Hand-over after the visit to the pump rebuilder, for the design office.

They want a floor-mounted lifting arm on a column: servo-powered up and down, swung round by hand. Fitters now lower rotors into housings with a shared overhead crane, and wait for it. Two similar firms have asked as well. Sales expects 60 a year.

**What it must do**
- Carry 113 kg at the tool flange, gripper included; proof load 125 %.
- Lift at 1 m/s, straight up and down, because rotors go into bores.
- Serve any point from 0.85 to 1.7 m from the column's axis, over 300 degrees, with the flange 800 to 1,550 mm above the floor.
- Let the fitter also guide a held load by hand on the part itself, as if it weighed nothing.
- About 60 lifts an hour, two shifts, indoors, 5 to 40 °C.

**Safety**
- No single break in the lifting line, and no power cut, may drop the load.
- A two-channel emergency stop within reach of the tool.

**Where it goes**
- Concrete floor that may be drilled; 650 x 650 mm free for the foot.
- Ducts at 2.3 m. At most 350 kg, for their pallet stacker.
- 240 V single phase, 2.4 kW, fed from overhead.

**What it mates with**
- Grippers: upright face, five M8 on a 100 mm circle, 60 degrees apart, none at the bottom.
- Handles: 19-pin M23 plug, 24 V at 2 A, 4 to 20 mA lift command.

**Cost**
Our cost should stay under €12,000 each, with no tooling to write off.

**Shop**
We mill (up to about 800 mm long), turn, grind, saw, laser-cut, bend, weld, powder coat and print plastics. Our usual suppliers cast, forge, mould plastic and rubber, extrude, stamp, cut gears, wind springs, heat-treat and make circuit boards.

## Design

The payload weighs 113 × 9.81 = 1,109 N, and almost everything else follows from how far out it hangs. I settle on 1,912 mm of reach from the slew axis, so the payload alone tilts the column with 2.1 kN m. The moving arm, which I estimate at 68 kg with its middle some 0.85 m out, makes that 2.7 kN m.

**Straight up, and close in**

A parallelogram arm is the usual cheap answer. With a 1,150 mm arm and 750 mm of lift it swings 19 degrees either way, so the load wanders 63 mm sideways. That is no use over a bore, so I take a carriage on a vertical rail. One fixed boom can't serve both 0.85 and 1.7 m, so the boom gets an elbow 1,332 mm out and an outer link of 580 mm. Folded, the flange stands at 752 mm; straight, at 1,912 mm.

A free-standing base loses quickly. 310 kg on half of a 650 mm foot resists 1.0 kN m, while the payload at 1.7 m brings 1.5 about the same edge. So the 580 mm base plate is anchored with four M20s, and four M12 screws level it.

**What lifts**

A ball screw of 20 mm lead needs 3,000 rpm for 1 m/s, and a 25 mm screw 1.2 m long whips near 2,200. A longer lead cures that, but one nut would still hold the load. Chains can be doubled: a load chain, and a second one with about 3 mm of slack on its own wheel and its own anchor screw. A counterweight for the arm would ease the motor, but another 68 kg takes 310 to 378 kg, over the limit.

Arm and payload pull 181 × 9.81 = 1.78 kN. On two 4 mm wires (25 mm²) that is 71 MPa. The 4 x 12 chain runs on eight-pocket wheels, 192 mm a turn, at 30.5 mm radius. With a 12.5:1 worm gearbox and efficiencies of 0.86 and 0.96, the motor must give 1,780 × 0.0305 / 12.5 / 0.826 = 5.3 N m. A 2 kW servo gives 6.4 N m continuously, or 2.17 kN at the chain. The proof load of 141 kg needs 2.05 kN. With the chain's friction the wheel shaft carries 57 N m, against the gearbox's 72. Holding takes 4.3 N m at the motor, against a spring-applied brake of 8. At 1 m/s the motor turns 3,900 rpm, above its rated 3,000, so full speed is for single strokes and 0.77 m/s is continuous.

An in-line gearbox would push the motor some 300 mm out to one side of the hanger. The worm lays it along the hoist. I hang the hoist in front of the column, which spends the headroom on travel and not on 238 mm of case.

If the load chain breaks, I estimate a catch of 4 to 5 kN, still to be tested. That is up to 150 N m at the shaft, against the 230 the gearbox stands in an emergency stop. The chains end on a 10 kN load cell, which also lets the drive float a held load.

**Keeping the elbow upright**

Strength is easy; slope is not. If the elbow's axis leans, the outer link runs to its low side. With the carriage at the top, a 100 x 100 x 5 column would lean about 4 mrad with the payload at 1.7 m. The 160 x 120 x 10 tube (about 16.5 million mm⁴) leans about 0.8 mrad even at 1.9 m. The boom is an 88.9 x 5.5 tube. Alone it would tip the elbow 4.4 mrad at 1.7 m; a brace of 60 x 40 section leaves only the last 218 mm to bend, 0.4 mrad plus what the triangle gives. A link square to the boom also twists the tube, by up to 3.6 mrad (643 N m over 1,121 mm). Where the brace meets the tube, 1,109 × 798 / 28,300 gives 31 MPa, against a yield of 355; the welds' life over two shifts is still to be worked out.

What remains changes with load and pose, so it can be trimmed out for one of them only. The elbow stands on a plate that four M18 studs level above a second one. A turn of a nut pair on one side tilts it 2.5 / 194, about 0.7 degrees. In the others a sprung acetal pad on the elbow's crossed-roller ring has to hold the link where it is left; its grip must yet be worked out against the worst slope.

The carriage rides on two size 35 runner blocks 425 mm apart. The payload loads each with 1,109 × 1.731 / 0.425 = 4.5 kN. The arm's own weight and the chain's offset pull nearly cancel, so I count 5 kN. Seven M12 bolts hold the turntable down on the slewing ring, the worst at about 4 × 2.9 / (7 × 0.373) = 4.4 kN with the hoist's weight.

At 1 m/s the moving mass holds ½ × 181 = 90 J, so each end of the lift has a 90 J rubber buffer. Below, gravity can add 1,780 × 0.021 = 37 J, so there the spine lands on a solid rest block once the buffer has given about 21 mm, with those 37 J still to stop. Above, the motor's peak pull can add (4,340 − 1,780) × 0.021 = 54 J. Both ends need larger buffers before release. Sensors guard a slow zone over the last 75 mm either way.

**Making sixty**

At sixty a year and no tooling money, the structure is laser-cut plate and sawn tube, welded and powder coated. Column and boom are too long for our mill. Hiring a large one for every arm would cost more than resin, so the seats of slewing ring, rail and blocks are cast in steel-filled epoxy after welding, 1 to 2 mm thick. The outer link does fit, and its ring seat is faced after welding. Buckets, chain sleeve and control box are nylon powder prints, which need no moulds. The pocket wheels are turned in halves, so each pocket can be milled from an open face, then case hardened. Chain guides and strippers are pre-hardened 42CrMo4, because links rub on them. Rings, rail, gearbox, motor, drive and chains are bought.

**Wires through two joints**

Two signal cables leave the hoist's rear cover and run down a cable carrier into the boom. One serves the load cell. The other, of 17 cores, passes the elbow through a capsule slip ring, so it never twists, and ends in a control box, its middle 180 mm from the flange's face, with stop button, reset button and M23 socket. The mains cord drops from overhead with a loop for the slew, which stops at 340 degrees. On a stop, the drive first slows at 5 m/s², which keeps the chain taut. The safety relay removes torque and closes the brake 0.3 s later.

**Putting it together**

Base, ring and column go up first, then the runner blocks. The top stop follows, since it would bar them. Boom, elbow, outer link and load cell unit come next. The hoist is built on the bench and hung from the head plate by two bolts. Only then are the chains wound in, and the buckets and side covers fitted. For service the side and end covers come off while the hoist hangs.

**Check against the brief**

- Payload 113 kg: met by calculation, at 82 % of rated pull. Proof load: 94 % of rated pull with an estimated arm, but under half of the peak; to be done on each arm.
- 1 m/s: met for single strokes only, outside the slow end zones, and with little to spare: the gearbox's input then turns at 3,900 of its 4,000 rpm.
- Straight lift: set by the rail; wander under load to be tested.
- Reach 752 to 1,912 mm, slew 340 degrees, flange 703 to 1,739 mm: met.
- Floating a held load: to be tested.
- Duty and 40 °C: chain wear and case temperature to be tested.
- Single break: missed. The second chain covers a broken chain or anchor screw, and its catch is to be tested; but one gearbox, shaft, key, load cell, clevis and hanger serve both chains. Before release the column needs a load arrester with its own rope to the carriage, locking just above 1 m/s. Its catch force and the drop before it have to be worked out and tested, and it adds weight and cost.
- Power cut: holding is met, 8 N m against 4.3; the stop from full speed is to be tested. Two-channel stop at the tool: met in layout, to be tested.
- Foot 580 mm, height 2,069 mm: met. Mass 310 kg estimated, which leaves 40 for the load arrester and for errors in the estimate: to be weighed.
- 240 V: met. 2.4 kW: missed for the second of a full-speed stroke at full load. The motor shaft alone takes 2.15 kW; with efficiencies that I estimate at 0.9 for the motor and 0.95 for the drive, the feed must give 2.15 / 0.9 / 0.95 = 2.5 kW, and the 24 V supply and speeding up (at 1 m/s some 0.26 kW for each m/s², the motor's own inertia aside) come on top. Before release I ask the buyer whether the feed can bear that second; if not, a right-angle gearbox that loses about 5 % instead of the worm's 14 must be found, at a higher price. The shaft then takes 1.78 / 0.96 / 0.95 = 1.95 kW, and whether the other 0.45 covers the losses of motor and drive, speeding up and the 24 V supply is to be measured. The model still has the worm gearbox, and it still lacks the load arrester.
- Gripper and handle interfaces: met, with five M8 on 100 mm, none at the bottom; 19-pin M23, 2 A on two 1.5 A cores, 4 to 20 mA.
- €12,000: not costed; that must be done, load arrester included, before release. Plate and tube, resin beds, printed plastics and one powered axis serve it.

Four more weak spots stay open. Near the column the load hangs beside the boom: at 0.85 m the flange's middle is only 210 mm from the tube's side, which limits the size of the load there; I have to ask the buyer for his rotors' sizes. The slew has no brake, only its ring's friction, so the base must be level. By the ring makers' rule that friction is about 0.003 × 4.4 × 2,900 = 38 N m under load, which holds the arm up to 13 mm in a metre off level; the levelling screws set the base within 1. Further off, a held rotor could drift into a fitter, so the slew still needs a drag pad like the elbow's. Folded right back at the top of the lift, the flange faces the hoist at about 110 mm, so longer grippers must swing aside there, or the drive's top limit must come down. And the drive has only a fifth in hand over the full load, so the moving arm must be weighed.

design.py (build123d, millimetres) builds the pieces and their assembly, and ends with product, the parts list, where each made piece names the folder of its shop programs. Its other words: bodies: what moves as one, the first standing still; joins: how the copies of a body hold; joints: a tree, each at 0 in the pose drawn; holds_by: the pair that keeps a setting, or hand, or load; stops: copies that meet at the end of a range; couples: gears, screws, belts and cables; cables: drawn only; order: each copy with the way it comes from, and how far; show: about six seconds of the product at work; stands: false if it is held, hung or bolted down; mounted: what a wall, door or bench holds; slings: cloth or cord fast to two bodies; carries: the load of its use; yearly: how many are made in a year; spec: the ratings, loads, sizes and flows of such a product; drives: what moves each axis; tools: tool points with their payload; unit: two parts of one bought reducer or screw. Part 1 of 4:

FILE: design.py
"""Floor-mounted vertical servo arm, 113 kg: hand-slewed column, chain-hoisted carriage, hand-folded elbow."""

from collections import namedtuple
from math import asin, atan2, cos, degrees, hypot, radians, sin, sqrt, tan

from build123d import *


X, Y, Z = (1, 0, 0), (0, 1, 0), (0, 0, 1)
NX, NY, NZ = (-1, 0, 0), (0, -1, 0), (0, 0, -1)
CUT = Mode.SUBTRACT
SIDES = (-1, 1)
PITCH = {3: 0.5, 4: 0.7, 5: 0.8, 6: 1, 8: 1.25, 10: 1.5, 12: 1.75, 16: 2, 18: 2.5, 20: 1.5}  # M20 is a fine gland thread
TAP_DRILL = {3: 2.5, 4: 3.3, 5: 4.2, 6: 5, 8: 6.8, 10: 8.5, 12: 10.2}
CLEAR = {3: 3.4, 4: 4.5, 5: 5.5, 6: 6.6, 8: 9, 10: 11, 12: 13.5, 18: 20}
CLINCH_HOLE, STANDOFF_D, STANDOFF_H = 5.4, 4.2, 10
CSK_M8 = 18  # ISO 10642 head
ACCESS_D = 25  # plugged service holes
BED_T = 1  # no long weldment fits the mill, so cast resin beds true the seats of ring, rail and blocks after welding


def polar(r, angle):
    return r * cos(radians(angle)), r * sin(radians(angle))


def corners(x, y):
    return [(i * x, j * y) for i in SIDES for j in SIDES]


# ---- Base and slew
BASE_W, BASE_T, SEAT_DEPTH = 580, 20, 1
ANCHORS, ANCHOR_D = corners(264, 195), 22  # M20 floor anchors
CORNER_HOLES, CORNER_HOLE_D = corners(264, 264), 20
JACKS = corners(212, 262)
RING_Z, RING_H, RING_FLANGE = BASE_T - SEAT_DEPTH, 43, 9
RING_D, RING_BODY_D, RING_BORE = 395, 346, 232
RING_RACE_D, RING_INNER_D, RING_BALL, RING_STEP = 314, 286, 15, 8
RING_BOLT_R = 186.5
RING_BOLTS = [polar(RING_BOLT_R, a) for a in range(45, 360, 45)]  # the rest block takes the eighth place
RING_SCREWS = [polar(126.5, a) for a in range(15, 360, 30)]
RING_ACCESS = polar(126.5, 105)  # the slew carries it over each ring screw
RING_TOP, PILOT_STEP, SPIGOT_H = RING_Z + RING_H, 1.8, 2  # a seat pilots each fixed ring and a spigot each turning one
SEAT_D, SEAT_BORE, SPIGOT_D = RING_RACE_D - PILOT_STEP, RING_BORE - 8, RING_RACE_D + PILOT_STEP
TABLE_Z, TABLE_T, TAIL_L, TAIL_W = RING_TOP + BED_T - SPIGOT_H, 12, 271, 200
DECK = TABLE_Z + TABLE_T
STOP_R, POST_ANGLE, POST_D, POST_H, POST_SINK_D, POST_SINK = 255, 135, 25, 30, 19, 13
POST_SPIGOT, POST_PLAY = 6, 0.05  # let into the base
POST_SLEEVE_D, POST_LIP_D, POST_LIP_H = 64, 30, 2  # the sleeve gives 17 before the dog meets the lip that keeps it on
DOG_L, DOG_T, DOG_WING, DOG_FINGER, DOG_H, DOG_SCREW_Y = 130, 25, 10, 24.5, 39, 50
SLEW_RANGE = [-35, 305]
REST_X, REST_L, REST_W, REST_H = 170, 50, 28, 20

# ---- Column, rail and head
COLUMN_X, COLUMN_W, COLUMN_D, COLUMN_WALL, COLUMN_R, COLUMN_TOP = 62, 160, 120, 10, 20, 1928
COLUMN_FRONT, COLUMN_BACK = COLUMN_X + COLUMN_W / 2, COLUMN_X - COLUMN_W / 2
GUSSET_H, GUSSET_L, GUSSET_TOP, GUSSET_TOE, GUSSET_T, GUSSET_Y, GUSSET_SPLAY = 695, 198, 37, 8, 10, 36, 18
RELIEF_Z, RELIEF_PITCH, RELIEF_L, RELIEF_DEPTH, RELIEF_R = 93, 194, 97, 20, 6
FOOT_RELIEF = (66, 140, 11)  # from, to, height
RAIL_Z, RAIL_L, RAIL_W, RAIL_H, RAIL_PITCH, RAIL_SINK = 105, 1815, 34, 29, 80, 12  # size 35 profile rail
RAIL_HOLES = [RAIL_PITCH * (k + 0.5) for k in range(23)]
STRIP_W, STRIP_T, RAIL_BED_T = 35, 8, 2
RAIL_X = COLUMN_FRONT + STRIP_T + RAIL_BED_T
BLOCK_H, BLOCK_W, BLOCK_L, BLOCK_BODY_W, BLOCK_FLANGE, BLOCK_GAP, BLOCK_CAP = 48, 100, 96, 62, 14, 8, 17
BLOCK_HOLES, BLOCK_ZS = corners(41, 31), (224, 649)  # 82 x 62 pattern of a flanged size 35 block
BLOCK_CAP_SCREWS = [(36, -23), (36, 23)]
LIFT_RANGE = [-36, 1000]
FLANGE_W, FLANGE_D, FLANGE_T, FLANGE_BORE = 170, 126, 15, 50
CAP_W, CAP_D, CAP_T, CAP_SCREWS = 160, 96, 12, corners(58, 35)
CAP_Z = COLUMN_TOP + FLANGE_T
HEAD_Z, HEAD_T, HEAD_H = CAP_Z + CAP_T, 12, 114
HEAD_BACK, HEAD_HEEL, HEAD_PEAK, HEAD_NOSE, HEAD_R = -14, 19, 82, 429, 30
HEAD_SOLE, HEAD_KNEE, HEAD_UNDER = 190, 288, 59
EYE, EYE_D = (113, 54), 58
BUFFER_D, BUFFER_H, BUFFER_STUD, BUFFER_X, LOW_BUFFER_AT = 50, 40, (10, 18), 27, (168, 67)  # one at each end of the lift
TOP_STOP_T, TOP_STOP_LEG, TOP_STOP_FOOT, TOP_STOP_KNEE, TOP_STOP_H = 25, 20, (52, 30), 44, 150
SLOW_ZONE = 75  # a sensor sees a runner block over this last stretch of the lift either way
SENSOR_ZS = (BLOCK_ZS[0] - BLOCK_L / 2 + LIFT_RANGE[0] + SLOW_ZONE, BLOCK_ZS[1] + BLOCK_L / 2 + LIFT_RANGE[1] - SLOW_ZONE)
SENSOR_Y, SENSOR_H, SENSOR_W, SENSOR_ENDS, SENSOR_SCREWS, SENSOR_SEAT = 27, 16, 10, (-24, 6), (-10, -18), 9
CLIP_Y, CLIP_L, CLIP_ZS = 35, 50, [400 + 330 * k for k in range(5)]
CABLE_HOLE, SHORT_BUSH, LONG_BUSH = 20, 8, 19  # passes an M12 plug
CELL_CABLE_D, HANDLE_CABLE_D = 4.5, 8  # 4 and 17 cores
COLUMN_EARTH_X, COLUMN_EARTH_Z = 100, 1900
DRAINS = [(COLUMN_X + x, y) for x, y in corners(55, 35)]  # in the turntable, inside the column

# ---- Carriage and inner link
CARRIAGE_Z, CARRIAGE_H, CARRIAGE_W, CARRIAGE_T, CARRIAGE_R, BLOCK_SEAT_L = 153, 574, 100, 12, 8, 100
CARRIAGE_X, BLOCK_SEAT_DEPTH = RAIL_X + BLOCK_H - SEAT_DEPTH, SEAT_DEPTH + BED_T
SHELF_Z, SHELF_T = DECK - LIFT_RANGE[0] + BUFFER_H, 20  # the lower buffer's bracket
EAR_FOOT, EAR_TIP, EAR_TOP = -12, 22, 72  # that bracket's ear, from the carriage plate's lower edge
BOOM_X, BOOM_Z, BOOM_D, BOOM_WALL, BOOM_END, TUBE_CAP_T = CARRIAGE_X + CARRIAGE_T, 562, 88.9, 5.5, 1370, 4
STRUT_H, STRUT_W, STRUT_WALL, STRUT_R = 60, 40, 4, 6  # spine and brace
SPINE_Z, SPINE_CABLE_Z = 128, 262
SPINE_NOTCH_H, SPINE_NOTCH_R = 22, 4  # meets the rest block once the lower buffer has given half its height
SPINE_FRONT = BOOM_X + STRUT_H
COPE = sqrt(BOOM_D**2 - STRUT_W**2) / 2  # from the tube's axis to where a strut's sides meet it
BRACE_Z, BRACE_ANGLE, BRACE_L, BRACE_BEVEL = 169, 25, 840, 60
RIB_T, RIB_TOP, RIB_NOSE, RIB_KNEE = 6, 721, 15, 620
RIB_Z = BOOM_Z + sqrt((BOOM_D / 2) ** 2 - (STRUT_W / 2 - RIB_T) ** 2)
LUG_T, LUG_Z, LUG_TOP, LUG_END, PIN_Z = 10, 241, 299, 472, 283
CHAIN_X, CHAIN_APART = 398, 19  # the safety chain hangs so far back and aside
CHAIN_WAY, SLEEVE_W, SLEEVE_PLAY = 22, 28, 0.2  # a sleeve leads both chains through the inner tube and keeps the cable off them
BOOM_CABLE_X, SPINE_HOLE, HAND_HOLE = 240, 30, 40

# ---- Elbow and outer link
ELBOW_X, LEVEL_W, LEVEL_T, LEVEL_R, LOWER_Z, UPPER_Z = 1332, 226, 15, 12, 585, 641
UPPER_TOP = UPPER_Z + LEVEL_T
CHEEK_T, CHEEK_H, CHEEK_NOSE = 10, 37, (30, 33)
STUDS, STUD_D, STUD_L, STUD_TOP = corners(97, 97), 18, 140, 685
STUD_NUT_H, STUD_NUT_COLLAR = 18.5, 3.5  # DIN 985
BALL_WASHER_D, BALL_WASHER_H = 38, 10
ELBOW_Z, ELBOW_D, ELBOW_H, ELBOW_STEP = UPPER_TOP - SEAT_DEPTH, 228, 29, 4
ELBOW_RACE_D, ELBOW_BORE, ELBOW_ROLLER, ELBOW_SINK = 170, 110, 6, 9
ELBOW_SEAT_D, ELBOW_SEAT_BORE, ELBOW_SPIGOT_D = ELBOW_RACE_D - PILOT_STEP, ELBOW_BORE - 1, ELBOW_RACE_D + PILOT_STEP
ELBOW_SCREWS = [polar(69, 22.5 + a) for a in range(0, 360, 45)]
ELBOW_ACCESS = [polar(69, 90 + s * 18) for s in SIDES]  # the elbow carries one or the other over each screw
DISC_SCREWS = [polar(100, a) for a in (45, 90, 135, 225, 270, 315)]
ELBOW_RANGE = [-290, 10]
FILLING_PLUG, GREASE_PORT, PORT_DEPTH = (-101, 13), (-11, 6), 4  # in the outer ring's rim: angle, diameter
TAB_L, TAB_W = 200, 40
DRAG_W, DRAG_L, DRAG_GAP, DRAG_AXIS = 25, 80, 3, 14
DRAG_BORE, DRAG_BORE_L, SPRING_D, SPRING_WIRE, SPRING_L, SPRING_FREE = 12, 59, 11, 2, 28, 32
SPRING_SEAT_D, SPRING_SEAT_L, SEAT_STEM_D, SEAT_STEM_L = 11.7, 24, 6, 10  # the stem meets the screw inside the block's thread
# The drag pad stands in a slot of its block and lifts out once the screw is slack; its two lands run above and below the ring's ports
PAD_W, PAD_L, PAD_H, PAD_PLAY, PAD_RELIEF_W, PAD_RELIEF_DEPTH, PAD_POCKET_D, PAD_POCKET = 16, 16, 32, 0.5, 16, 3, 11.5, 2
PAD_RELIEF_Z, PAD_SLOT_L = ELBOW_Z + ELBOW_STEP + ELBOW_H / 2 - UPPER_TOP, PAD_L - DRAG_GAP + PAD_POCKET + PAD_PLAY
# The elbow's stop is shut in its ring's bore: a blade under the disc meets a wedge of rubber on a blade of the upper plate
STOP_SPAN = (360 + ELBOW_RANGE[0] - ELBOW_RANGE[1]) / 2  # between the two blades when the wedge is touched
STOP_ANGLE = ELBOW_RANGE[1] + STOP_SPAN
BLADE_R, BLADE_W, BLADE_T, BLADE_H = 26, 25, 8, 27
WEDGE_TIP, WEDGE_R, WEDGE_T, WEDGE_Z = 16, 53, 20, UPPER_TOP + 5  # 80 Shore A, clear of the welds; it takes 14 J in 10 degrees
# A capsule slip ring on the upper plate takes the handle's cores through the elbow, so that no cable twists
SLIP_D, SLIP_L, SLIP_HOLE, SLIP_FLANGE_D, SLIP_FLANGE_T, SLIP_SHAFT, SLIP_BOOT = 22, 34, 23, 44.5, 2.5, 7.8, (16.4, 12, 44)  # boot: diameter, from, to
SLIP_SCREWS = [polar(17.5, STOP_ANGLE + a) for a in (60, 180, 300)]
DISC_Z, DISC_D, DISC_T = ELBOW_Z + ELBOW_STEP + ELBOW_H - SPIGOT_H, 223, 12
LINK_Z, LINK_D, LINK_WALL, LINK_END, LINK_REACH = 739, 75, 5, 128, 580
LINK_CAP_SCREWS = [(s * (LINK_D - LINK_WALL) / 2, 0) for s in SIDES]  # the cap comes off to lead the cable through the elbow
SADDLE_X, SADDLE_T, SADDLE_IN, SADDLE_OUT, SADDLE_KNEE, SADDLE_TOP = 48, 12, 20, 99, 37, (85, 70)
TOOL_D, TOOL_T, TOOL_FLAT = 125, 10, 42
TOOL_HOLES = [polar(50, a) for a in (-30, 30, 90, 150, 210)]  # M8 on a 100 circle
TOOL_BORE = 40
# The control box lies on the outer tube within a hand's reach of the tool; its heights count from the tube's axis
BOX_X, BOX_DIP, BOX_L, BOX_W, BOX_TOP, BOX_WALL, BOX_R = -400, 10, 140, 44, 80, 3, 5
BOX_SCREWS, BOX_SEAT, BOX_BOSS_D, BOX_SINK_D = (-40, 40), 46, 14, 9.5
STOP_BUTTON_X, RESET_BUTTON_X, BUTTON_HOLE, BOX_PORT_Z, LINK_CABLE_X = -16, 17, 16.3, 59, -210

# ---- Cable carrier
CARRIER_PITCH, CARRIER_H, CARRIER_W, CARRIER_WALL, CARRIER_BAR, CARRIER_LINKS = 35, 28, 68, 4, 16, 37
CARRIER_R = CARRIER_PITCH / 2 / sin(radians(22.5))
CARRIER_Y, CARRIER_Z, BRACKET_T, FITTING_L, FITTING_SCREWS = -116, 565, 3, 32, [(-18, 22), (18, 22)]
CARRIER_OUT = BOOM_X + BRACKET_T + CARRIER_H / 2
CARRIER_IN, CARRIER_TOP = CARRIER_OUT - 2 * CARRIER_R, CARRIER_Z + CARRIER_LINKS * CARRIER_PITCH
HOLDER_Z, HOLDER_H, HOLDER_ARM_H, HOLDER_X, HOLDER_STEP_X = 1847, 59, 41, 0, 106
HOLDER_SCREWS = [(x, z) for x in (12, 92) for z in (1860, 1892)]
ARM_OUTLINE = [(-52, 690), (-29, 690), (-29, 608), (-70, 570), (-150, 570), (-150, 596), (-76, 596), (-52, 619)]

# ---- Load cell unit
CELL_TURN, CELL_Z, CELL_TOP, CELL_PLATE_T = 6, 330, 406, 5
CELL_NOSE, CELL_HALF, CELL_TAIL_R, CELL_R = 70, 59, 50, 8
COVER_FRONT, COVER_HALF, COVER_BACK, COVER_T, COVER_R = 68, 57, -2, 2, 8
CELL_INSIDE = CELL_TOP - CELL_Z - 2 * CELL_PLATE_T
BACK_X, BACK_HALF, BACK_LAP, BACK_T = -25, 24, 45, 1.5
WEB_X, WEB_T, WEB_SCREWS, WEB_WINDOW = 38, 10, (-43, 0, 43), 24
WEB_HALF = COVER_HALF - COVER_T - BACK_T
CELL_VENTS, CELL_VENT_D, CELL_TOP_SCREW = [(-8, -22), (17, 24)], 7, (16, 47)
CELL_NOTCH_AT, CELL_NOTCH_W, CELL_NOTCH_ANGLE = (-4, 46), 12, 129
CELL_SLOT, CELL_GLAND = (41, 8, 195, 40), (8, 34)  # slot: radius, width, from, over
LOAD_CELL_D, LOAD_CELL_L, LOAD_CELL_FLATS, LOAD_CELL_THREAD = 36, 50, 27, 18  # 10 kN, twice what the safety chain's catch brings
STUB_D, STUB_IN, STUB_RELIEF, JAM_NUT_FLATS, JAM_NUT_H = 16, 16, (13, 4), 24, 8
NEST_STUB, CLEVIS_STUB = CELL_PLATE_T + STUB_IN, STUB_RELIEF[1] + 1 + JAM_NUT_H + STUB_IN  # a jam nut clocks and locks the clevis
NEST_D, NEST_H, NEST_TOP_D, NEST_CONE = 32, 40, 22, 11
NEST_RING = (28, 2.2, 3.6)  # O-ring groove: root, from, width
# Each chain's last link lies in a slot, on the plain shoulder of a screw: the load chain's on the cell's axis
NEST_SLOT, NEST_WELL, WELL_ABOVE, SLOT_BELOW = 5, 14.5, 5, 7.5
# The safety chain's screw lies behind and below it, parallel to the clevis bolt, so that the unit swings into line with either chain
SAFETY_BOLT_X, SAFETY_BOLT_H, SAFETY_WELL = -10.5, 11.5, (-7, -7.5, 3.5)  # well: its corner, and the radius there
SHOULDER_D, SHOULDER_L, SHOULDER_THREAD, NEST_SEAT, NEST_SINK_D = 5, 12, (4, 6), 7, 9
CLEVIS_FLAT, CLEVIS_NOSE, CLEVIS_NOSE_R, CLEVIS_SLOT, CLEVIS_THROAT, PIN_HOLE = 13, 15, 17, LUG_T + 0.6, 24, 10.2
LOAD_CELL_Z = CELL_TOP - CELL_PLATE_T - LOAD_CELL_L
AMP_W, AMP_H, AMP_HOLES, AMP_GAP, PCB_T = 84, 50, corners(36, 19), 3, 1.6
AMP_PLUGS = {"J1": (22, -14, 5), "J2": (-22, 14, 4)}  # x, y, ways

# ---- Hoist case
HOIST_X, HOIST_Z, HOIST_L, HOIST_W, HOIST_H = 467, 1890, 348, 300, 238
SHEET, BEND_R, SIDE_LIP, SIDE_BULGE, PAN_LIP = 2, 2, 18, 32, 25
SIDE_EYES = [(-185, 70), (185, 70)]
SIDE_SCREW_X, SIDE_SCREW_Y = 140, 139
PAN_L, PAN_W = HOIST_L - 2 * SHEET, HOIST_W - 9
END_W, END_H = HOIST_W - 5, HOIST_H - 5
END_SCREWS = [(y, z) for y in (-116, 0, 116) for z in (-102, 102)]
PAN_HALF = HOIST_H / 2 - SHEET
FLOOR, ROOF = HOIST_Z - PAN_HALF + SHEET, HOIST_Z + PAN_HALF - SHEET
VENT_D, VENT_PITCH, VENT_Y, VENT_Z, VENT_COLUMNS, VENT_ROWS = 5, 14.5, 34, -76, 5, 10
GLAND_AT, SOCKETS_AT, SOCKET_HOLE, SPARE_AT, SPARE_D = (63, -59), [(-102, 45), (-102, -44)], 12.2, (0, 45), 7
REAR_GLAND_AT, CELL_SOCKET_AT, HANDLE_SOCKET_AT = (-70, 74), (-130, 42), (-130, 68)
FAN_AT, FAN_W, FAN_T, FAN_BORE, FAN_SCREWS = (-75, 10), 80, 25, 76, corners(35.75, 35.75)  # 80 mm fan
GRILLE_SLOT, GRILLE_PITCH, GRILLE_SLOTS = 6, 8.5, 9
ROOF_SLOT, RESISTOR_SCREWS = (330, 497, 35), [(460, 24), (460, 70)]  # slot: from, to, width
ROOF_HOLES, ROOF_STRIP_AT, ROOF_STRIP = [(358, -118), (507, -118), (357, -54)], (622, -92), (12, 76)
HANGER_X, HANGER_L, HANGER_W, HANGER_TOP, HANGER_SLOT = 383, 99, 32, 2044, HEAD_T + 0.6
HANGER_BOLTS, HANGER_BOLT_Z = (-29, 29), 2029

# ---- Hoist mechanism
CHAIN_WIRE, CHAIN_PITCH, CHAIN_W, POCKETS = 4, 12, 13.6, 8  # EN 818-7
LYING, STANDING = CHAIN_PITCH + CHAIN_WIRE, CHAIN_PITCH - CHAIN_WIRE  # on the wheel the chain hinges about the end wires of its lying links
LINK_TURN = 180 / POCKETS
LYING_R = (STANDING + LYING * cos(radians(LINK_TURN))) / 2 / sin(radians(LINK_TURN))
HINGE_R, HINGE_TURN = hypot(LYING_R, LYING / 2), degrees(atan2(LYING / 2, LYING_R))  # from the middle of its pocket
STANDING_R = sqrt(HINGE_R**2 - STANDING**2 / 4)
WHEEL_R = 30.5  # to the line of the fall
WHEEL_X, WHEEL_Z = CHAIN_X - WHEEL_R, 1928
LOAD_PAIRS, TAIL_PAIRS, SLANT_PAIRS, END_PAIRS = 62, 7, 5, 3  # pairs of links in each straight run
SAFETY_PAIRS = LOAD_PAIRS + 1 - SLANT_PAIRS - END_PAIRS  # one pair more in all leaves the safety chain 3 slack, of which the load chain's stretch takes up to 2
END_LEAN = 15  # of the slack chain's last link
CHAIN_STOP = (24, 12, 14)
HALF_D, HALF_T, HUB_D, GROOVE = 68, 9.5, 44, 2.4
POCKET_DEPTH, POCKET_FLOOR, POCKET_L, POCKET_R, TOOTH_SWEEP = 7.3, 27.8, 17.8, 2, 45
POCKET_BEVEL, POCKET_BEVEL_ANGLE = 2, 30  # the link's round end bears on this bevel
HUB_FILLET, ROOT_FILLET = 0.6, 0.5
SHAFT_D, KEY_W, KEY_H, KEY_L, KEYWAY_TO = 25, 8, 7, 36, 15.8  # DIN 6885 key
WHEEL_YS = (0, CHAIN_APART)
SPACER_D, SPACER_T, END_WASHER_T, LOCK_WASHER_T = 31.5, 1.5, 4, 2.5
FRAME_MID, FRAME_GAP = CHAIN_APART / 2, 4 * HALF_T + 2 * SPACER_T
NEAR_Y, FAR_Y, NEAR_T, FAR_T = FRAME_MID - FRAME_GAP / 2, FRAME_MID + FRAME_GAP / 2, 15, 10
FRAME_BACK, FRAME_FRONT, FRAME_LEG, FRAME_CHIN, FRAME_R = 305, 429, 382, 1840, 8
BEARING_D, BEARING_W, BEARING_LAND, BEARING_BALL = 47, 12, 32, 6.35  # 6005; clamped on the shaft, it floats in an H7 bore
GEAR_PILOT, GEAR_SCREWS = 60, [polar(45, a) for a in range(45, 360, 90)]
HANGER_FOOT, FRAME_BOLTS = 1982, [(346, 1993), (415, 1993)]
DOWEL_D, DOWEL_L, DOWEL_FIT, DOWELS = 8, 65, 0.02, [(50, -32), (-12, -78)]  # tight in the far frame, they align guides and near frame
SHROUD_L, SHROUD_DROP, SHROUD_R, SHROUD_BOLTS = 104, 20, 38.3, [(WHEEL_X + s * 42, 1971) for s in SIDES]
# The graphite stick is flat and wider than the pitch of the standing links, on which it rides in a radial pocket over the wheels' crown
STICK_W, STICK_T, STICK_L, STICK_PLAY, STICK_Z = 25, 10, 50, 0.5, STANDING_R + CHAIN_W / 2
STICK_POCKET_W, STICK_ROOF = STICK_W + 2 * STICK_PLAY, 48
WINDOW_H, WINDOW_Z, WINDOW_R = 16, 42, 2  # its end stands in a plugged window of the near frame, as wide as the pocket
FIN_R, FIN_W, FIN_PLAY, FIN_HEAD = HUB_D / 2 + 1, 16, 0.2, [(8, -33), (19.5, -24), (21, -13)]  # a stripper lies in each wheel's groove
FIN_T, FIN_RECESS = 3.6, 1.85  # ground to thickness; the guides close on each other, and not on it
STRIPPER_BOLTS = [(WHEEL_X, WHEEL_Z - z) for z in (44, 58)]
GUIDE_R, GUIDE_BACK, GUIDE_LEG, GUIDE_BOLTS = HALF_D / 2 + 1, -42, -1, [(418, 1796), (418, 1850)]
WAY_CROSS = [(15.5, GROOVE), (6, POCKET_DEPTH)]  # half of a cross-shaped chain way: width and depth for the standing and the lying links
MOUTH_D, MOUTH_OUT, TRAY_WAY = 20, 5, 24  # a ball-shaped lead-in at each end of a way; the tray stands clear of it
FOOT_SCREWS = (391, 409)
BUCKET_X, BUCKET_L, BUCKET_W, BUCKET_Z, BUCKET_H, BUCKET_WALL, BUCKET_R, BUCKET_BOLT = 303, 63, 52, 1732, 107, 2.5, 6, (314, 1852)
BUCKET_DIVIDER, LUG_R, BUCKET_PLAY = 1.2, 9, 0.8
RATIO, WORM_DROP, GEAR_R, GEAR_W, GEAR_NOSE = 12.5, 50, 55, 92, 75
GEAR_Y = FAR_Y + FAR_T + GEAR_W / 2
MOTOR_W, MOTOR_L, MOTOR_CAP, MOTOR_PILOT, MOTOR_SHAFT, MOTOR_FLANGE = 100, 150, 30, 95, 19, 12
MOTOR_SCREWS = [polar(57.5, a) for a in range(45, 360, 90)]
MOTOR_AT = (WHEEL_X + GEAR_NOSE, GEAR_Y, WHEEL_Z - WORM_DROP)
LOAD_BOLT_H = WHEEL_Z - STANDING / 2 - 2 * LOAD_PAIRS * CHAIN_PITCH + (SHOULDER_D - CHAIN_WIRE) / 2 - CELL_TOP

# ---- Electrical bay
# The rail stands on an upright panel and faces the near side cover: wires enter its units from above and below, and their screws are in front
PANEL_X, PANEL_Y, PANEL_L, PANEL_H, PANEL_T, PANEL_FOOT = 445, 16, 165, 175, 3, 30
PANEL_SCREWS = [(x, 19) for x in (12, PANEL_L / 2, PANEL_L - 12)]
DIN_X, DIN_L, DIN_Z, DIN_W, DIN_H, DIN_SCREWS = 433, 200, 1922, 35, 7.5, (457, 598)  # TS 35 x 7.5
Device = namedtuple("Device", "x w d h")  # middle along the rail, width, size across the rail, height above it
SUPPLY, RELAY, CONTACTOR, FUSES = Device(469, 55, 90, 100), Device(513.5, 22.5, 98, 112), Device(547.5, 45, 58, 74), Device(588, 35, 80, 62)
TERMINAL, TERMINAL_XS, END_STOP, END_STOP_XS = Device(0, 6.2, 50, 42), (609, 615.3, 621.6), Device(0, 8, 44, 32), (437.3, 628.9)
DEVICE_SHOULDER, DEVICE_ENTRY = 10, 19  # below a unit's front
DRIVE_AT, DRIVE_SIZE, DRIVE_SCREWS = (527.5, -46), (165, 120, 70), corners(72, 50)  # it lies under the rail, with its plugs toward the same cover
DRIVE_DUCTS, DRIVE_DUCT = [(9 * k, 20) for k in range(-7, 8)], (6, 20)  # upright heat sink, blown out through the tray
FILTER_AT, FILTER_SIZE, FILTER_SCREWS = (512, 75), (90, 52, 38), [(-35, 0), (35, 0)]
FILTER_BLOCK, FILTER_WAYS, FILTER_Z = (10, 28, 16), (-6, 6), FLOOR + 24  # an insulated terminal block at each end
RESISTOR_SIZE, EARTH_AT = (48, 110, 22), (615, 120)
BAR_AT, BAR_SIZE, BAR_SCREWS, BAR_WAYS = (540, 126), (106, 9, 14), [(-47, 0), (47, 0)], [8 * k - 36 for k in range(10)]  # earth bar
EARTH_STUD_L, EARTH_STUD_FOOT, LUG_L, EARTH_WASHER_T = 8, 0.8, 16, 1
BOARD_AT, BOARD_W, BOARD_H, BOARD_HOLES = (363, -93), 116, 92, [*corners(53, 41), (0, 0)]
BOARD_Z = FLOOR - SHEET + STANDOFF_H
BOARD_PLUGS = {  # x, y, ways; the brake's latching two-way plug is of another family, so that it fits no other header and no other plug fits its own
    "J1": (-22, -2, 4), "J2": (40, 32, 2), "J3": (37, 14, 8), "J4": (30, -18, 12), "J5": (-44, -18, 4), "J6": (-14, -34, 16),
    "J7": (34, -34, 4), "J8": (37, -2, 8), "J9": (-44, -2, 4), "J10": (-44, 14, 4), "J11": (-44, 30, 4),
}
PLUG_NAMES = {2: "Brake plug", 4: "Small plug", 8: "Large plug", 12: "Drive plug", 16: "Handle plug"}
PLUG, CELL_PLUG, BRAKE_PLUG = (3.81, 7.2, 16), (2, 4.5, 8), (5.4, 9.6, 20)  # pitch (the brake plug's width), depth, mated height
M12_NOSE, M12_PLUG_L = 9, 42  # where a plug's ring begins on its socket, and its length


# ---- Features
# tap: length of thread; sink: the countersink's diameter; pitch: only if it is fine
Bore = namedtuple("Bore", "at along d depth tap sink ream blind pitch", defaults=(0, 0, False, False, 0))


def block(x0, x1, y0, y1, z0, z1, mode=Mode.ADD):
    with Locations(((x0 + x1) / 2, (y0 + y1) / 2, (z0 + z1) / 2)):
        Box(abs(x1 - x0), abs(y1 - y0), abs(z1 - z0), mode=mode)


def rod(d, start, way, length, mode=Mode.ADD, to=None):
    """A cylinder, or a cone that ends at diameter `to`."""
    with Locations(Plane(start, z_dir=way)):
        if to is None:
            Cylinder(d / 2, length, align=(Align.CENTER, Align.CENTER, Align.MIN), mode=mode)
        else:
            Cone(d / 2, to / 2, length, align=(Align.CENTER, Align.CENTER, Align.MIN), mode=mode)


def holes(points, d):
    """Round holes in the open sketch."""
    with Locations(*points):
        Circle(d / 2, mode=CUT)


def outline(*points):
    """A polygon as a face; a third number rounds that corner."""
    flat = [p[:2] for p in points]
    clockwise = sum((b[0] - a[0]) * (b[1] + a[1]) for a, b in zip(flat, flat[1:] + flat[:1])) > 0
    face = Face(Wire.make_polygon(flat[::-1] if clockwise else flat))
    for x, y, r in (p for p in points if len(p) == 3):
        face = face.fillet_2d(r, [face.vertices().sort_by_distance((x, y, 0))[0]])
    return face


def turned(*points, mode=Mode.ADD):
    """Revolves a profile of (radius, z) about Z."""
    revolve(Plane.XZ * outline(*points), Axis.Z, mode=mode)


def sink_seat(bore, d, t):
    """A bearing ring's seat in the top of a plate of thickness t."""
    turned((bore / 2, t - SEAT_DEPTH), (d / 2, t - SEAT_DEPTH), (d / 2, t), (bore / 2, t), mode=CUT)


def face_to_spigot(d):
    """Cuts the underside back round a spigot."""
    turned((d / 2, 0), (BASE_W, 0), (BASE_W, SPIGOT_H), (d / 2, SPIGOT_H), mode=CUT)


def through(points, t, d, tap=False, **more):
    """Bores down through a plate of thickness t."""
    return [Bore((x, y, t), NZ, d, t, t * tap, **more) for x, y in points]


def drill(bores):
    """Drilled holes; a thread is drawn at its major diameter, and a blind hole ends in the drill's point."""
    tools = []
    for b in bores:
        r, core = b.d / 2, TAP_DRILL.get(b.d, b.d) / 2
        mouth = [(b.sink / 2, 0), (r, b.sink / 2 - r)] if b.sink else [(r, 0)]
        floor = [(r, b.tap), (core, b.tap), (core, b.depth), (0, b.depth + 0.6 * core)] if 0 < b.tap < b.depth else [(r, b.depth), (0, b.depth + 0.6 * r * b.blind)]
        tools.append(Plane(b.at, z_dir=b.along) * Solid.revolve(Plane.XZ * outline((0, 0), *mouth, *floor), 360, Axis.Z))
    add(tools, mode=CUT)


def bent(points, t, r):
    """The section of a sheet whose middle runs through the points, bent at inside radius r."""
    path = [Vector(*p) for p in points]
    ways = [(b - a).normalized() for a, b in zip(path, path[1:])]
    rims = []
    for side in SIDES:
        out = [Vector(-w.Y, w.X) * side * t / 2 for w in ways]
        rim = [tuple(path[0] + out[0])[:2]]
        for p, a, b, m, n in zip(path[1:], ways, ways[1:], out, out[1:]):
            inside = a.cross(b).Z * side > 0
            rim.append((*tuple(p + (m + n) / (1 + a.dot(b)))[:2], r if inside else r + t))
        rims.append(rim + [tuple(path[-1] + out[-1])[:2]])
    return outline(*rims[0], *rims[1][::-1])


# ---- Base and slew
POST_AT = polar(STOP_R, POST_ANGLE)
BASE_BORES = through(JACKS, BASE_T, 12, tap=True) + through([POST_AT], BASE_T - POST_SPIGOT, 12, tap=True) + through(RING_SCREWS, RING_Z, 12, tap=True)


def base_plate_blank():
    with BuildSketch() as s:
        Rectangle(BASE_W, BASE_W)
        holes(ANCHORS, ANCHOR_D)
        holes(CORNER_HOLES, CORNER_HOLE_D)
    return s.sketch


def make_base_plate():
    with BuildPart() as p:
        extrude(base_plate_blank(), BASE_T)
        sink_seat(SEAT_BORE, SEAT_D, BASE_T)
        rod(POST_D, (*POST_AT, BASE_T), NZ, POST_SPIGOT, CUT)
        drill(BASE_BORES)
    return p.part


def make_stop_post():
    r, lip, neck, bore, sink = (POST_D - POST_PLAY) / 2, POST_LIP_D / 2, POST_H - POST_LIP_H, CLEAR[12] / 2, POST_SINK_D / 2
    with BuildPart() as p:
        turned((bore, -POST_SPIGOT), (r - 0.5, -POST_SPIGOT), (r, 0.5 - POST_SPIGOT), (r, neck), (lip, neck), (lip, POST_H), (sink, POST_H),
               (sink, POST_H - POST_SINK), (bore, POST_H - POST_SINK))
    return p.part


TURNTABLE_BORES = through(RING_BOLTS, TABLE_T, CLEAR[12]) + through([(-STOP_R, s * DOG_SCREW_Y) for s in SIDES], TABLE_T, CLEAR[10])


def turntable_blank():
    with BuildSketch() as s:
        Circle(RING_D / 2)
        Rectangle(TAIL_L, TAIL_W, align=(Align.MAX, Align.CENTER))
        holes([RING_ACCESS], ACCESS_D)
    return s.sketch


def make_turntable():
    with BuildPart() as p:
        extrude(turntable_blank(), TABLE_T)
        face_to_spigot(SPIGOT_D)
        drill(TURNTABLE_BORES + through(DRAINS, TABLE_T, CLEAR[6]))
    return p.part


def make_ring_bed():
    with BuildPart() as p:
        with BuildSketch():
            Circle(RING_D / 2)
            Circle(RING_RACE_D / 2 + 1, mode=CUT)
            holes(RING_BOLTS, CLEAR[12])
        extrude(amount=BED_T)
    return p.part


DOG_BORES = [Bore((s * DOG_SCREW_Y, 0, DOG_T / 2), NY, 10, DOG_WING, DOG_WING) for s in SIDES]


def stop_dog_blank():
    half = [(DOG_L / 2, 0), (DOG_L / 2, -DOG_WING), (DOG_FINGER / 2, -DOG_WING, 2), (DOG_FINGER / 2, -DOG_H)]
    return outline(*half, *[(-x, *rest) for x, *rest in half[::-1]])


def make_stop_dog():
    with BuildPart() as p:
        extrude(stop_dog_blank(), DOG_T)
        drill(DOG_BORES)
    return p.part


def make_rest_block():
    with BuildPart() as p:
        block(0, REST_L, -REST_W / 2, REST_W / 2, 0, REST_H)
    return p.part


# ---- Column, rail and head
COLUMN_L = COLUMN_TOP - DECK
COLUMN_BORES = [
    *[Bore((x - COLUMN_X, -COLUMN_D / 2, z - DECK), Y, 6, COLUMN_WALL, COLUMN_WALL) for x, z in HOLDER_SCREWS],
    *[Bore((COLUMN_W / 2, SENSOR_Y, z + dz - DECK), NX, 3, COLUMN_WALL, COLUMN_WALL) for z in SENSOR_ZS for dz in SENSOR_SCREWS],
    Bore((COLUMN_EARTH_X - COLUMN_X, COLUMN_D / 2, COLUMN_EARTH_Z - DECK), NY, 4, COLUMN_WALL, COLUMN_WALL),
]
COLUMN_RAIL_BORES = [Bore((COLUMN_W / 2, 0, RAIL_Z + z - DECK), NX, 8, COLUMN_WALL, COLUMN_WALL) for z in RAIL_HOLES]


def box_section(w, h, wall, r):
    with BuildSketch() as s:
        RectangleRounded(w, h, r)
        RectangleRounded(w - 2 * wall, h - 2 * wall, r - wall, mode=CUT)
    return s.sketch


def make_column():
    with BuildPart() as p:
        extrude(box_section(COLUMN_W, COLUMN_D, COLUMN_WALL, COLUMN_R), COLUMN_L)
        drill(COLUMN_BORES + COLUMN_RAIL_BORES)
    return p.part


def gusset_blank():
    a, b, h = FOOT_RELIEF
    edge = []
    for k in (2, 1, 0):
        z = RELIEF_Z + k * RELIEF_PITCH
        edge += [(0, z + RELIEF_L), (RELIEF_DEPTH, z + RELIEF_L, RELIEF_R), (RELIEF_DEPTH, z, RELIEF_R), (0, z)]
    return outline((0, 0), (a, 0), (a, h, 4), (b, h, 4), (b, 0), (GUSSET_L, 0), (GUSSET_L, GUSSET_TOE), (GUSSET_TOP, GUSSET_H), (0, GUSSET_H), *edge)


def make_gusset():
    with BuildPart() as p:
        extrude(gusset_blank(), GUSSET_T)
    return p.part


STRIP_BORES = [Bore((x, 0, STRIP_T), NZ, 8, STRIP_T + COLUMN_WALL, STRIP_T + COLUMN_WALL) for x in RAIL_HOLES]  # on through the column's wall


def make_rail_strip():
    with BuildPart() as p:
        block(0, RAIL_L, -STRIP_W / 2, STRIP_W / 2, 0, STRIP_T)
        drill(STRIP_BORES)
    return p.part


def make_rail_bed():
    with BuildPart() as p:
        block(0, RAIL_L, -RAIL_W / 2, RAIL_W / 2, 0, RAIL_BED_T)
        drill(through([(x, 0) for x in RAIL_HOLES], RAIL_BED_T, CLEAR[8]))
    return p.part


TOP_FLANGE_BORES = through(CAP_SCREWS, FLANGE_T, 12, tap=True)


def top_flange_blank():
    with BuildSketch() as s:
        RectangleRounded(FLANGE_W, FLANGE_D, 6)
        Circle(FLANGE_BORE / 2, mode=CUT)  # vents the column in the coating oven
    return s.sketch


def make_top_flange():
    with BuildPart() as p:
        extrude(top_flange_blank(), FLANGE_T)
        drill(TOP_FLANGE_BORES)
    return p.part


HEAD_CAP_BORES = through(CAP_SCREWS, CAP_T, CLEAR[12])


def head_cap_blank():
    with BuildSketch() as s:
        RectangleRounded(CAP_W, CAP_D, 3)
    return s.sketch


def make_head_cap():
    with BuildPart() as p:
        extrude(head_cap_blank(), CAP_T)
        drill(HEAD_CAP_BORES)
    return p.part


HEAD_PLATE_BORES = through([(HANGER_X + x, HANGER_BOLT_Z - HEAD_Z) for x in (*HANGER_BOLTS, 0)], HEAD_T, 8.5)


def head_plate_blank():
    with BuildSketch() as s:
        add(outline((HEAD_BACK, 0), (HEAD_SOLE, 0, HEAD_R), (HEAD_KNEE, HEAD_UNDER, HEAD_R), (HEAD_NOSE, HEAD_UNDER),
                    (HEAD_NOSE, HEAD_H, HEAD_R), (HEAD_PEAK, HEAD_H, 2 * HEAD_R), (HEAD_BACK, HEAD_HEEL, HEAD_R / 2)))
        holes([EYE], EYE_D)
    return s.sketch


def make_head_plate():
    with BuildPart() as p:
        extrude(head_plate_blank(), HEAD_T)
        drill(HEAD_PLATE_BORES)
    return p.part


TOP_STOP_Z = CARRIAGE_Z + CARRIAGE_H + LIFT_RANGE[1] + BUFFER_H
TOP_STOP_BORES = [
    *[Bore((TOP_STOP_LEG, RAIL_Z + z - TOP_STOP_Z, TOP_STOP_T / 2), NX, CLEAR[8], TOP_STOP_LEG) for z in RAIL_HOLES[-2:]],
    Bore((BUFFER_X, 0, TOP_STOP_T / 2), Y, BUFFER_STUD[0], BUFFER_STUD[1] + 7, BUFFER_STUD[1] + 3),
]


def top_stop_blank():
    x, z = TOP_STOP_FOOT
    return outline((0, 0), (x, 0), (x, z, 3), (TOP_STOP_LEG, TOP_STOP_KNEE, 6), (TOP_STOP_LEG, TOP_STOP_H, 3), (0, TOP_STOP_H))


def make_top_stop():
    with BuildPart() as p:
        extrude(top_stop_blank(), TOP_STOP_T)
        drill(TOP_STOP_BORES)
    return p.part


HOLDER_FACE, HOLDER_END = CARRIER_IN - CARRIER_H / 2, CARRIER_Y - CARRIER_W / 2 - 2
HOLDER_BORES = [Bore((HOLDER_FACE, CARRIER_Y + y, CARRIER_TOP + z - HOLDER_Z), NX, CLEAR[5], BRACKET_T) for y, z in FITTING_SCREWS]
HOLDER_KNEE = (HOLDER_FACE - BRACKET_T / 2, -(COLUMN_D + BRACKET_T) / 2)
HOLDER_PATH = [(HOLDER_X, HOLDER_KNEE[1]), HOLDER_KNEE, (HOLDER_KNEE[0], HOLDER_END)]


def make_carrier_holder():
    wall = -COLUMN_D / 2
    with BuildPart() as p:
        extrude(bent(HOLDER_PATH, BRACKET_T, BRACKET_T), HOLDER_ARM_H)
        block(HOLDER_X, HOLDER_STEP_X, wall - BRACKET_T, wall, HOLDER_ARM_H, HOLDER_H)
        drill([Bore((x, wall, z - HOLDER_Z), NY, CLEAR[6], BRACKET_T) for x, z in HOLDER_SCREWS] + HOLDER_BORES)
    return p.part


# ---- Carriage and inner link
CARRIAGE_HOLES = [(y, z + dz - CARRIAGE_Z) for z in BLOCK_ZS for y, dz in BLOCK_HOLES]


EAR_FROM, EAR_TO = (LOW_BUFFER_AT[1] + s * BUFFER_D / 2 for s in SIDES)


def carriage_plate_blank():
    half, r = CARRIAGE_W / 2, CARRIAGE_R
    ear = [(EAR_FROM + EAR_FOOT, 0), (EAR_FROM, EAR_FOOT), (EAR_TO, EAR_FOOT), (EAR_TO, EAR_TIP), (half, EAR_TOP)]
    return outline((-half, 0, r), *[(*p, r / 2) for p in ear], (half, CARRIAGE_H, r), (-half, CARRIAGE_H, r))


def make_carriage_plate():
    with BuildPart() as p:
        extrude(carriage_plate_blank(), CARRIAGE_T)
        for z in BLOCK_ZS:  # a recess for each block's bed
            block(-CARRIAGE_W / 2, EAR_TO, z - CARRIAGE_Z - BLOCK_SEAT_L / 2, z - CARRIAGE_Z + BLOCK_SEAT_L / 2, 0, BLOCK_SEAT_DEPTH, CUT)
        drill(through(CARRIAGE_HOLES, CARRIAGE_T, CLEAR[10]))
    return p.part


def make_block_bed():
    with BuildPart() as p:
        block(-BLOCK_W / 2, BLOCK_W / 2, -BLOCK_L / 2, BLOCK_L / 2, 0, BED_T)
        drill(through(BLOCK_HOLES, BED_T, CLEAR[10]))
    return p.part


SHELF_BORES = through([(0, 0)], SHELF_T, BUFFER_STUD[0], tap=True)


def buffer_bracket_blank():
    with BuildSketch() as s:
        Circle(BUFFER_D / 2)
        Rectangle(CARRIAGE_X - LOW_BUFFER_AT[0], BUFFER_D, align=(Align.MIN, Align.CENTER))
    return s.sketch


def make_buffer_bracket():
    with BuildPart() as p:
        extrude(buffer_bracket_blank(), SHELF_T)
        drill(SHELF_BORES)
    return p.part


def rib_blank():
    return outline((0, 0), (STRUT_H, 0), (STRUT_H, RIB_KNEE - RIB_Z), (RIB_NOSE, RIB_TOP - RIB_Z), (0, RIB_TOP - RIB_Z))


def make_rib():
    with BuildPart() as p:
        extrude(rib_blank(), RIB_T)
    return p.part


SPINE_L = BOOM_Z - COPE - SPINE_Z - 1  # the cope's horns keep a land
SPINE_BORES = [
    Bore((0, STRUT_W / 2, SPINE_CABLE_Z - SPINE_Z), NY, CABLE_HOLE, STRUT_WALL),
    Bore((STRUT_H / 2, 0, BRACE_Z - SPINE_Z), NX, 8, STRUT_WALL),  # vents the brace
]


def make_spine():
    with BuildPart() as p:
        extrude(box_section(STRUT_H, STRUT_W, STRUT_WALL, STRUT_R), SPINE_L)
        rod(BOOM_D, (-STRUT_H, 0, BOOM_Z - SPINE_Z), X, 2 * STRUT_H, CUT)
        with BuildSketch(Plane.YZ.offset(-STRUT_H / 2)):
            RectangleRounded(STRUT_W - 2 * STRUT_WALL, 2 * SPINE_NOTCH_H, SPINE_NOTCH_R)
        extrude(amount=STRUT_R, mode=CUT)
        drill(SPINE_BORES)
    return p.part


BRACE_MEETS = (BOOM_Z - BRACE_Z) / sin(radians(BRACE_ANGLE))  # along the brace to the inner tube's axis


def make_brace():
    up, along = radians(BRACE_ANGLE), Vector(cos(radians(BRACE_ANGLE)), 0, -sin(radians(BRACE_ANGLE)))
    with BuildPart() as p:
        extrude(Plane.YZ.offset(-STRUT_H) * box_section(STRUT_W, STRUT_H, STRUT_WALL, STRUT_R), BRACE_L + 3 * STRUT_H)
        split(bisect_by=Plane((0, 0, 0), z_dir=(cos(up), 0, -sin(up))))
        split(bisect_by=Plane((BRACE_L, 0, 0), z_dir=(-1, 0, -tan(radians(BRACE_BEVEL)))))
        rod(BOOM_D, Vector(BRACE_MEETS, 0, 0) - along * 300, along, 400, CUT)
    return p.part


LUG_BORES = through([(CHAIN_X - SPINE_FRONT, PIN_Z - LUG_Z)], LUG_T, PIN_HOLE)


def lift_lug_blank():
    slope, top = tan(radians(BRACE_ANGLE)), BRACE_Z + STRUT_H / 2 / cos(radians(BRACE_ANGLE)) - LUG_Z
    length, height = LUG_END - SPINE_FRONT, LUG_TOP - LUG_Z
    return outline((0, 0), (-top / slope, 0), (length, top + slope * length), (length, height), (0, height))


def make_lift_lug():
    with BuildPart() as p:
        extrude(lift_lug_blank(), LUG_T)
        drill(LUG_BORES)
    return p.part


BOOM_L, NOTCH_X, NOTCH_Z = BOOM_END - TUBE_CAP_T - BOOM_X, ELBOW_X - LEVEL_W / 2 - BOOM_X, LOWER_Z - BOOM_Z
INLET_WAY = Vector(0, *polar(1, 135))  # where the cables enter
BOOM_BORES = [Bore(tuple(Vector(BOOM_CABLE_X - BOOM_X, 0, 0) + INLET_WAY * BOOM_D / 2), tuple(-INLET_WAY), CABLE_HOLE, 2 * BOOM_WALL)]


def chain_way(width):
    """An opening for both chains, about the load chain."""
    with BuildSketch() as s:
        SlotCenterPoint((-CHAIN_APART / 2, CHAIN_APART / 2), (0, 0), width)
    return s.sketch

def make_inner_tube():
    with BuildPart() as p:
        rod(BOOM_D, (0, 0, 0), X, BOOM_L)
        rod(BOOM_D - 2 * BOOM_WALL, (0, 0, 0), X, BOOM_L, CUT)
        block(NOTCH_X, BOOM_L, -BOOM_D, BOOM_D, NOTCH_Z, BOOM_D, CUT)  # the lower plate is let in
        extrude(Pos(CHAIN_X - BOOM_X, 0) * chain_way(SLEEVE_W + SLEEVE_PLAY), BOOM_D, both=True, mode=CUT)
        rod(HAND_HOLE, (ELBOW_X - BOOM_X, 0, 0), NZ, BOOM_D, CUT)  # to lead the cable up into the elbow
        rod(SPINE_HOLE, (BOOM_CABLE_X - BOOM_X, 0, 0), NZ, BOOM_D, CUT)  # into the spine
        drill(BOOM_BORES)
    return p.part


def make_chain_sleeve():
    with BuildPart() as p:
        extrude(chain_way(SLEEVE_W) - chain_way(CHAIN_WAY), BOOM_D, both=True)
        rod(BOOM_D, (-BOOM_D, 0, 0), X, 2 * BOOM_D, Mode.INTERSECT)
    return p.part


def inner_cap_blank():
    with BuildSketch() as s:
        Circle(BOOM_D / 2)
        split(bisect_by=Plane.XZ.offset(-NOTCH_Z))
    return s.sketch


def make_inner_cap():
    with BuildPart() as p:
        extrude(inner_cap_blank(), TUBE_CAP_T)
    return p.part


def cheek_blank():
    half, (dx, dz) = LEVEL_W / 2, CHEEK_NOSE
    return outline((-half, 0), (-half, dz - CHEEK_H), (dx - half, -CHEEK_H), (half - dx, -CHEEK_H), (half, dz - CHEEK_H), (half, 0))


def make_cheek():
    with BuildPart() as p:
        extrude(cheek_blank(), CHEEK_T)
    return p.part


ARM_BORES = through([(CARRIER_Y + y, CARRIER_Z + z) for y, z in FITTING_SCREWS], BRACKET_T, CLEAR[5])


def carrier_arm_blank():
    with BuildSketch() as s:
        add(outline(*[(y, z, 5) for y, z in ARM_OUTLINE]))
        holes([(y, BLOCK_ZS[1] + z) for y, z in BLOCK_HOLES if y < 0], CLEAR[10])
    return s.sketch


def make_carrier_arm():
    with BuildPart() as p:
        extrude(carrier_arm_blank(), BRACKET_T)
        drill(ARM_BORES)
    return p.part


# ---- Elbow and outer link
LOWER_PLATE_BORES = through(STUDS, LEVEL_T, CLEAR[STUD_D])
UPPER_PLATE_BORES = LOWER_PLATE_BORES + through(ELBOW_SCREWS, LEVEL_T - SEAT_DEPTH, 8, tap=True) + through(SLIP_SCREWS, LEVEL_T, 5, tap=True)


def level_plate_blank(upper=False):
    with BuildSketch() as s:
        RectangleRounded(LEVEL_W, LEVEL_W, LEVEL_R)
        if upper:
            RectangleRounded(TAB_L, TAB_W, 4, align=(Align.MAX, Align.CENTER))
        Circle((SLIP_HOLE if upper else CABLE_HOLE) / 2, mode=CUT)
    return s.sketch


def make_lower_plate():
    with BuildPart() as p:
        extrude(level_plate_blank(), LEVEL_T)
        drill(LOWER_PLATE_BORES)
    return p.part


def make_upper_plate():
    with BuildPart() as p:
        extrude(level_plate_blank(upper=True), LEVEL_T)
        sink_seat(ELBOW_SEAT_BORE, ELBOW_SEAT_D, LEVEL_T)
        drill(UPPER_PLATE_BORES)
    return p.part


DRAG_BORES = [
    Bore((0, 0, DRAG_AXIS), NX, DRAG_BORE, DRAG_BORE_L, blind=True),
    Bore((-DRAG_L, 0, DRAG_AXIS), X, 8, DRAG_L - DRAG_BORE_L, DRAG_L - DRAG_BORE_L),
]


def make_drag_block():
    half = (PAD_W + PAD_PLAY) / 2
    with BuildPart() as p:
        block(-DRAG_L, 0, -DRAG_W / 2, DRAG_W / 2, 0, DRAG_W)
        block(-PAD_SLOT_L, 0, -half, half, 0, DRAG_W, CUT)
        drill(DRAG_BORES)
    return p.part


def make_drag_pad():
    """From the foot of its face; the spring's end stands in a pocket of its back, and keeps it down."""
    with BuildPart() as p:
        block(-PAD_L, 0, -PAD_W / 2, PAD_W / 2, 0, PAD_H)
        block(-PAD_RELIEF_DEPTH, 0, -PAD_W / 2, PAD_W / 2, PAD_RELIEF_Z - PAD_RELIEF_W / 2, PAD_RELIEF_Z + PAD_RELIEF_W / 2, CUT)
        drill([Bore((-PAD_L, 0, DRAG_AXIS), X, PAD_POCKET_D, PAD_POCKET, sink=PAD_POCKET_D + 1)])
    return p.part


def make_spring_seat():
    r, stem, shoulder = SPRING_SEAT_D / 2, SEAT_STEM_D / 2, SPRING_SEAT_L - SEAT_STEM_L
    with BuildPart() as p:
        turned((0, 0), (r, 0), (r, shoulder - 0.5), (r - 0.5, shoulder), (stem, shoulder), (stem, SPRING_SEAT_L - 0.5), (stem - 0.5, SPRING_SEAT_L), (0, SPRING_SEAT_L))
    return p.part


def make_drag_spring():
    with BuildPart() as p:
        rod(SPRING_D, (0, 0, 0), Z, SPRING_L)
        rod(SPRING_D - 2 * SPRING_WIRE, (0, 0, 0), Z, SPRING_L, CUT)
    return p.part


DISC_BORES = through(DISC_SCREWS, DISC_T, CLEAR[8], sink=CSK_M8)


def elbow_disc_blank():
    with BuildSketch() as s:
        Circle(DISC_D / 2)
        Circle(CABLE_HOLE / 2, mode=CUT)
        holes(ELBOW_ACCESS, ACCESS_D)
    return s.sketch


def make_elbow_disc():
    with BuildPart() as p:
        extrude(elbow_disc_blank(), DISC_T)
        face_to_spigot(ELBOW_SPIGOT_D)
        drill(DISC_BORES)
    return p.part


def make_stop_blade():
    """About the elbow's axis, from its welded end."""
    with BuildPart() as p:
        block(BLADE_R, BLADE_R + BLADE_W, -BLADE_T / 2, BLADE_T / 2, 0, BLADE_H)
    return p.part


def elbow_buffer_blank():
    """About the elbow's axis; the disc's blade lies flat on either flank, so that the rubber is squeezed evenly."""
    flank = [(x, x * tan(radians(STOP_SPAN)) - BLADE_T / 2 / cos(radians(STOP_SPAN))) for x in (WEDGE_TIP, WEDGE_R)]
    with BuildSketch() as s:
        add(outline(*flank, *[(x, -y) for x, y in flank[::-1]]))
        Circle(WEDGE_R, mode=Mode.INTERSECT)
        with Locations((BLADE_R, 0)):
            Rectangle(WEDGE_R, BLADE_T, align=(Align.MIN, Align.CENTER), mode=CUT)
    return s.sketch


def make_elbow_buffer():
    with BuildPart() as p:
        extrude(elbow_buffer_blank(), WEDGE_T)
    return p.part


def saddle_blank():
    with BuildSketch() as s:
        add(outline((SADDLE_IN, 0), (SADDLE_OUT, 0), (SADDLE_OUT, SADDLE_KNEE), (*SADDLE_TOP, 4), (SADDLE_IN + 6, SADDLE_TOP[1]), (SADDLE_IN + 6, SADDLE_KNEE), (SADDLE_IN, SADDLE_KNEE)))
        holes([(0, LINK_Z - DISC_Z - DISC_T)], LINK_D)
    return s.sketch


def make_saddle():
    with BuildPart() as p:
        extrude(saddle_blank(), SADDLE_T)
    return p.part


LINK_FROM, LINK_TO = TOOL_T - LINK_REACH, LINK_END - TUBE_CAP_T
BOX_WAY = Vector(0, *polar(1, -BOX_DIP))
LINK_BORES = [
    Bore((0, 0, -LINK_D / 2), Z, 25, 2 * LINK_WALL),
    Bore(tuple(Vector(LINK_CABLE_X, 0, 0) + BOX_WAY * LINK_D / 2), tuple(-BOX_WAY), CABLE_HOLE, 2 * LINK_WALL),
    *[Bore(tuple(Vector(BOX_X + x, 0, 0) + BOX_WAY * LINK_D / 2), tuple(-BOX_WAY), 5, LINK_WALL + 1, LINK_WALL + 1) for x in BOX_SCREWS],
    *[Bore((LINK_TO, y, z), NX, 3, 12, 9) for y, z in LINK_CAP_SCREWS],
]


def make_outer_tube():
    with BuildPart() as p:
        rod(LINK_D, (LINK_FROM, 0, 0), X, LINK_TO - LINK_FROM)
        rod(LINK_D - 2 * LINK_WALL, (LINK_FROM, 0, 0), X, LINK_TO - LINK_FROM, CUT)
        drill(LINK_BORES)
    return p.part


def outer_cap_blank():
    with BuildSketch() as s:
        Circle(LINK_D / 2)
        for x, y in LINK_CAP_SCREWS:
            SlotCenterPoint((1.1 * x, y), (x, y), CLEAR[3], mode=CUT)
    return s.sketch


def make_outer_cap():
    with BuildPart() as p:
        extrude(outer_cap_blank(), TUBE_CAP_T)
    return p.part


TOOL_BORES = through(TOOL_HOLES, TOOL_T, 8, tap=True)


def tool_flange_blank():
    with BuildSketch() as s:
        Circle(TOOL_D / 2)
        split(bisect_by=Plane.XZ.offset(TOOL_FLAT), keep=Keep.BOTTOM)
        Circle(TOOL_BORE / 2, mode=CUT)
    return s.sketch


def make_tool_flange():
    with BuildPart() as p:
        extrude(tool_flange_blank(), TOOL_T)
        drill(TOOL_BORES)
    return p.part


def make_control_box():
    """About the outer tube's axis; the tube closes it."""
    with BuildPart() as p:
        for wall, mode in ((0, Mode.ADD), (BOX_WALL, CUT)):
            with BuildSketch():
                RectangleRounded(BOX_L - 2 * wall, BOX_W - 2 * wall, BOX_R - wall)
            extrude(amount=BOX_TOP - wall, mode=mode)
        chamfer(p.edges().group_by(Axis.Z)[-1], 1.5)
        for x in BOX_SCREWS:
            rod(BOX_BOSS_D, (x, 0, 0), Z, BOX_TOP)
            rod(CLEAR[5], (x, 0, 0), Z, BOX_TOP, CUT)
            rod(BOX_SINK_D, (x, 0, BOX_SEAT), Z, BOX_TOP, CUT)
        rod(LINK_D, (-BOX_L, 0, 0), X, 2 * BOX_L, CUT)
        drill([Bore((x, 0, BOX_TOP), NZ, BUTTON_HOLE, BOX_WALL) for x in (STOP_BUTTON_X, RESET_BUTTON_X)])
        drill([Bore((s * BOX_L / 2, 0, BOX_PORT_Z), (-s, 0, 0), thread + 0.3, BOX_WALL) for s, thread in zip(SIDES, (20, 12))])
    return p.part
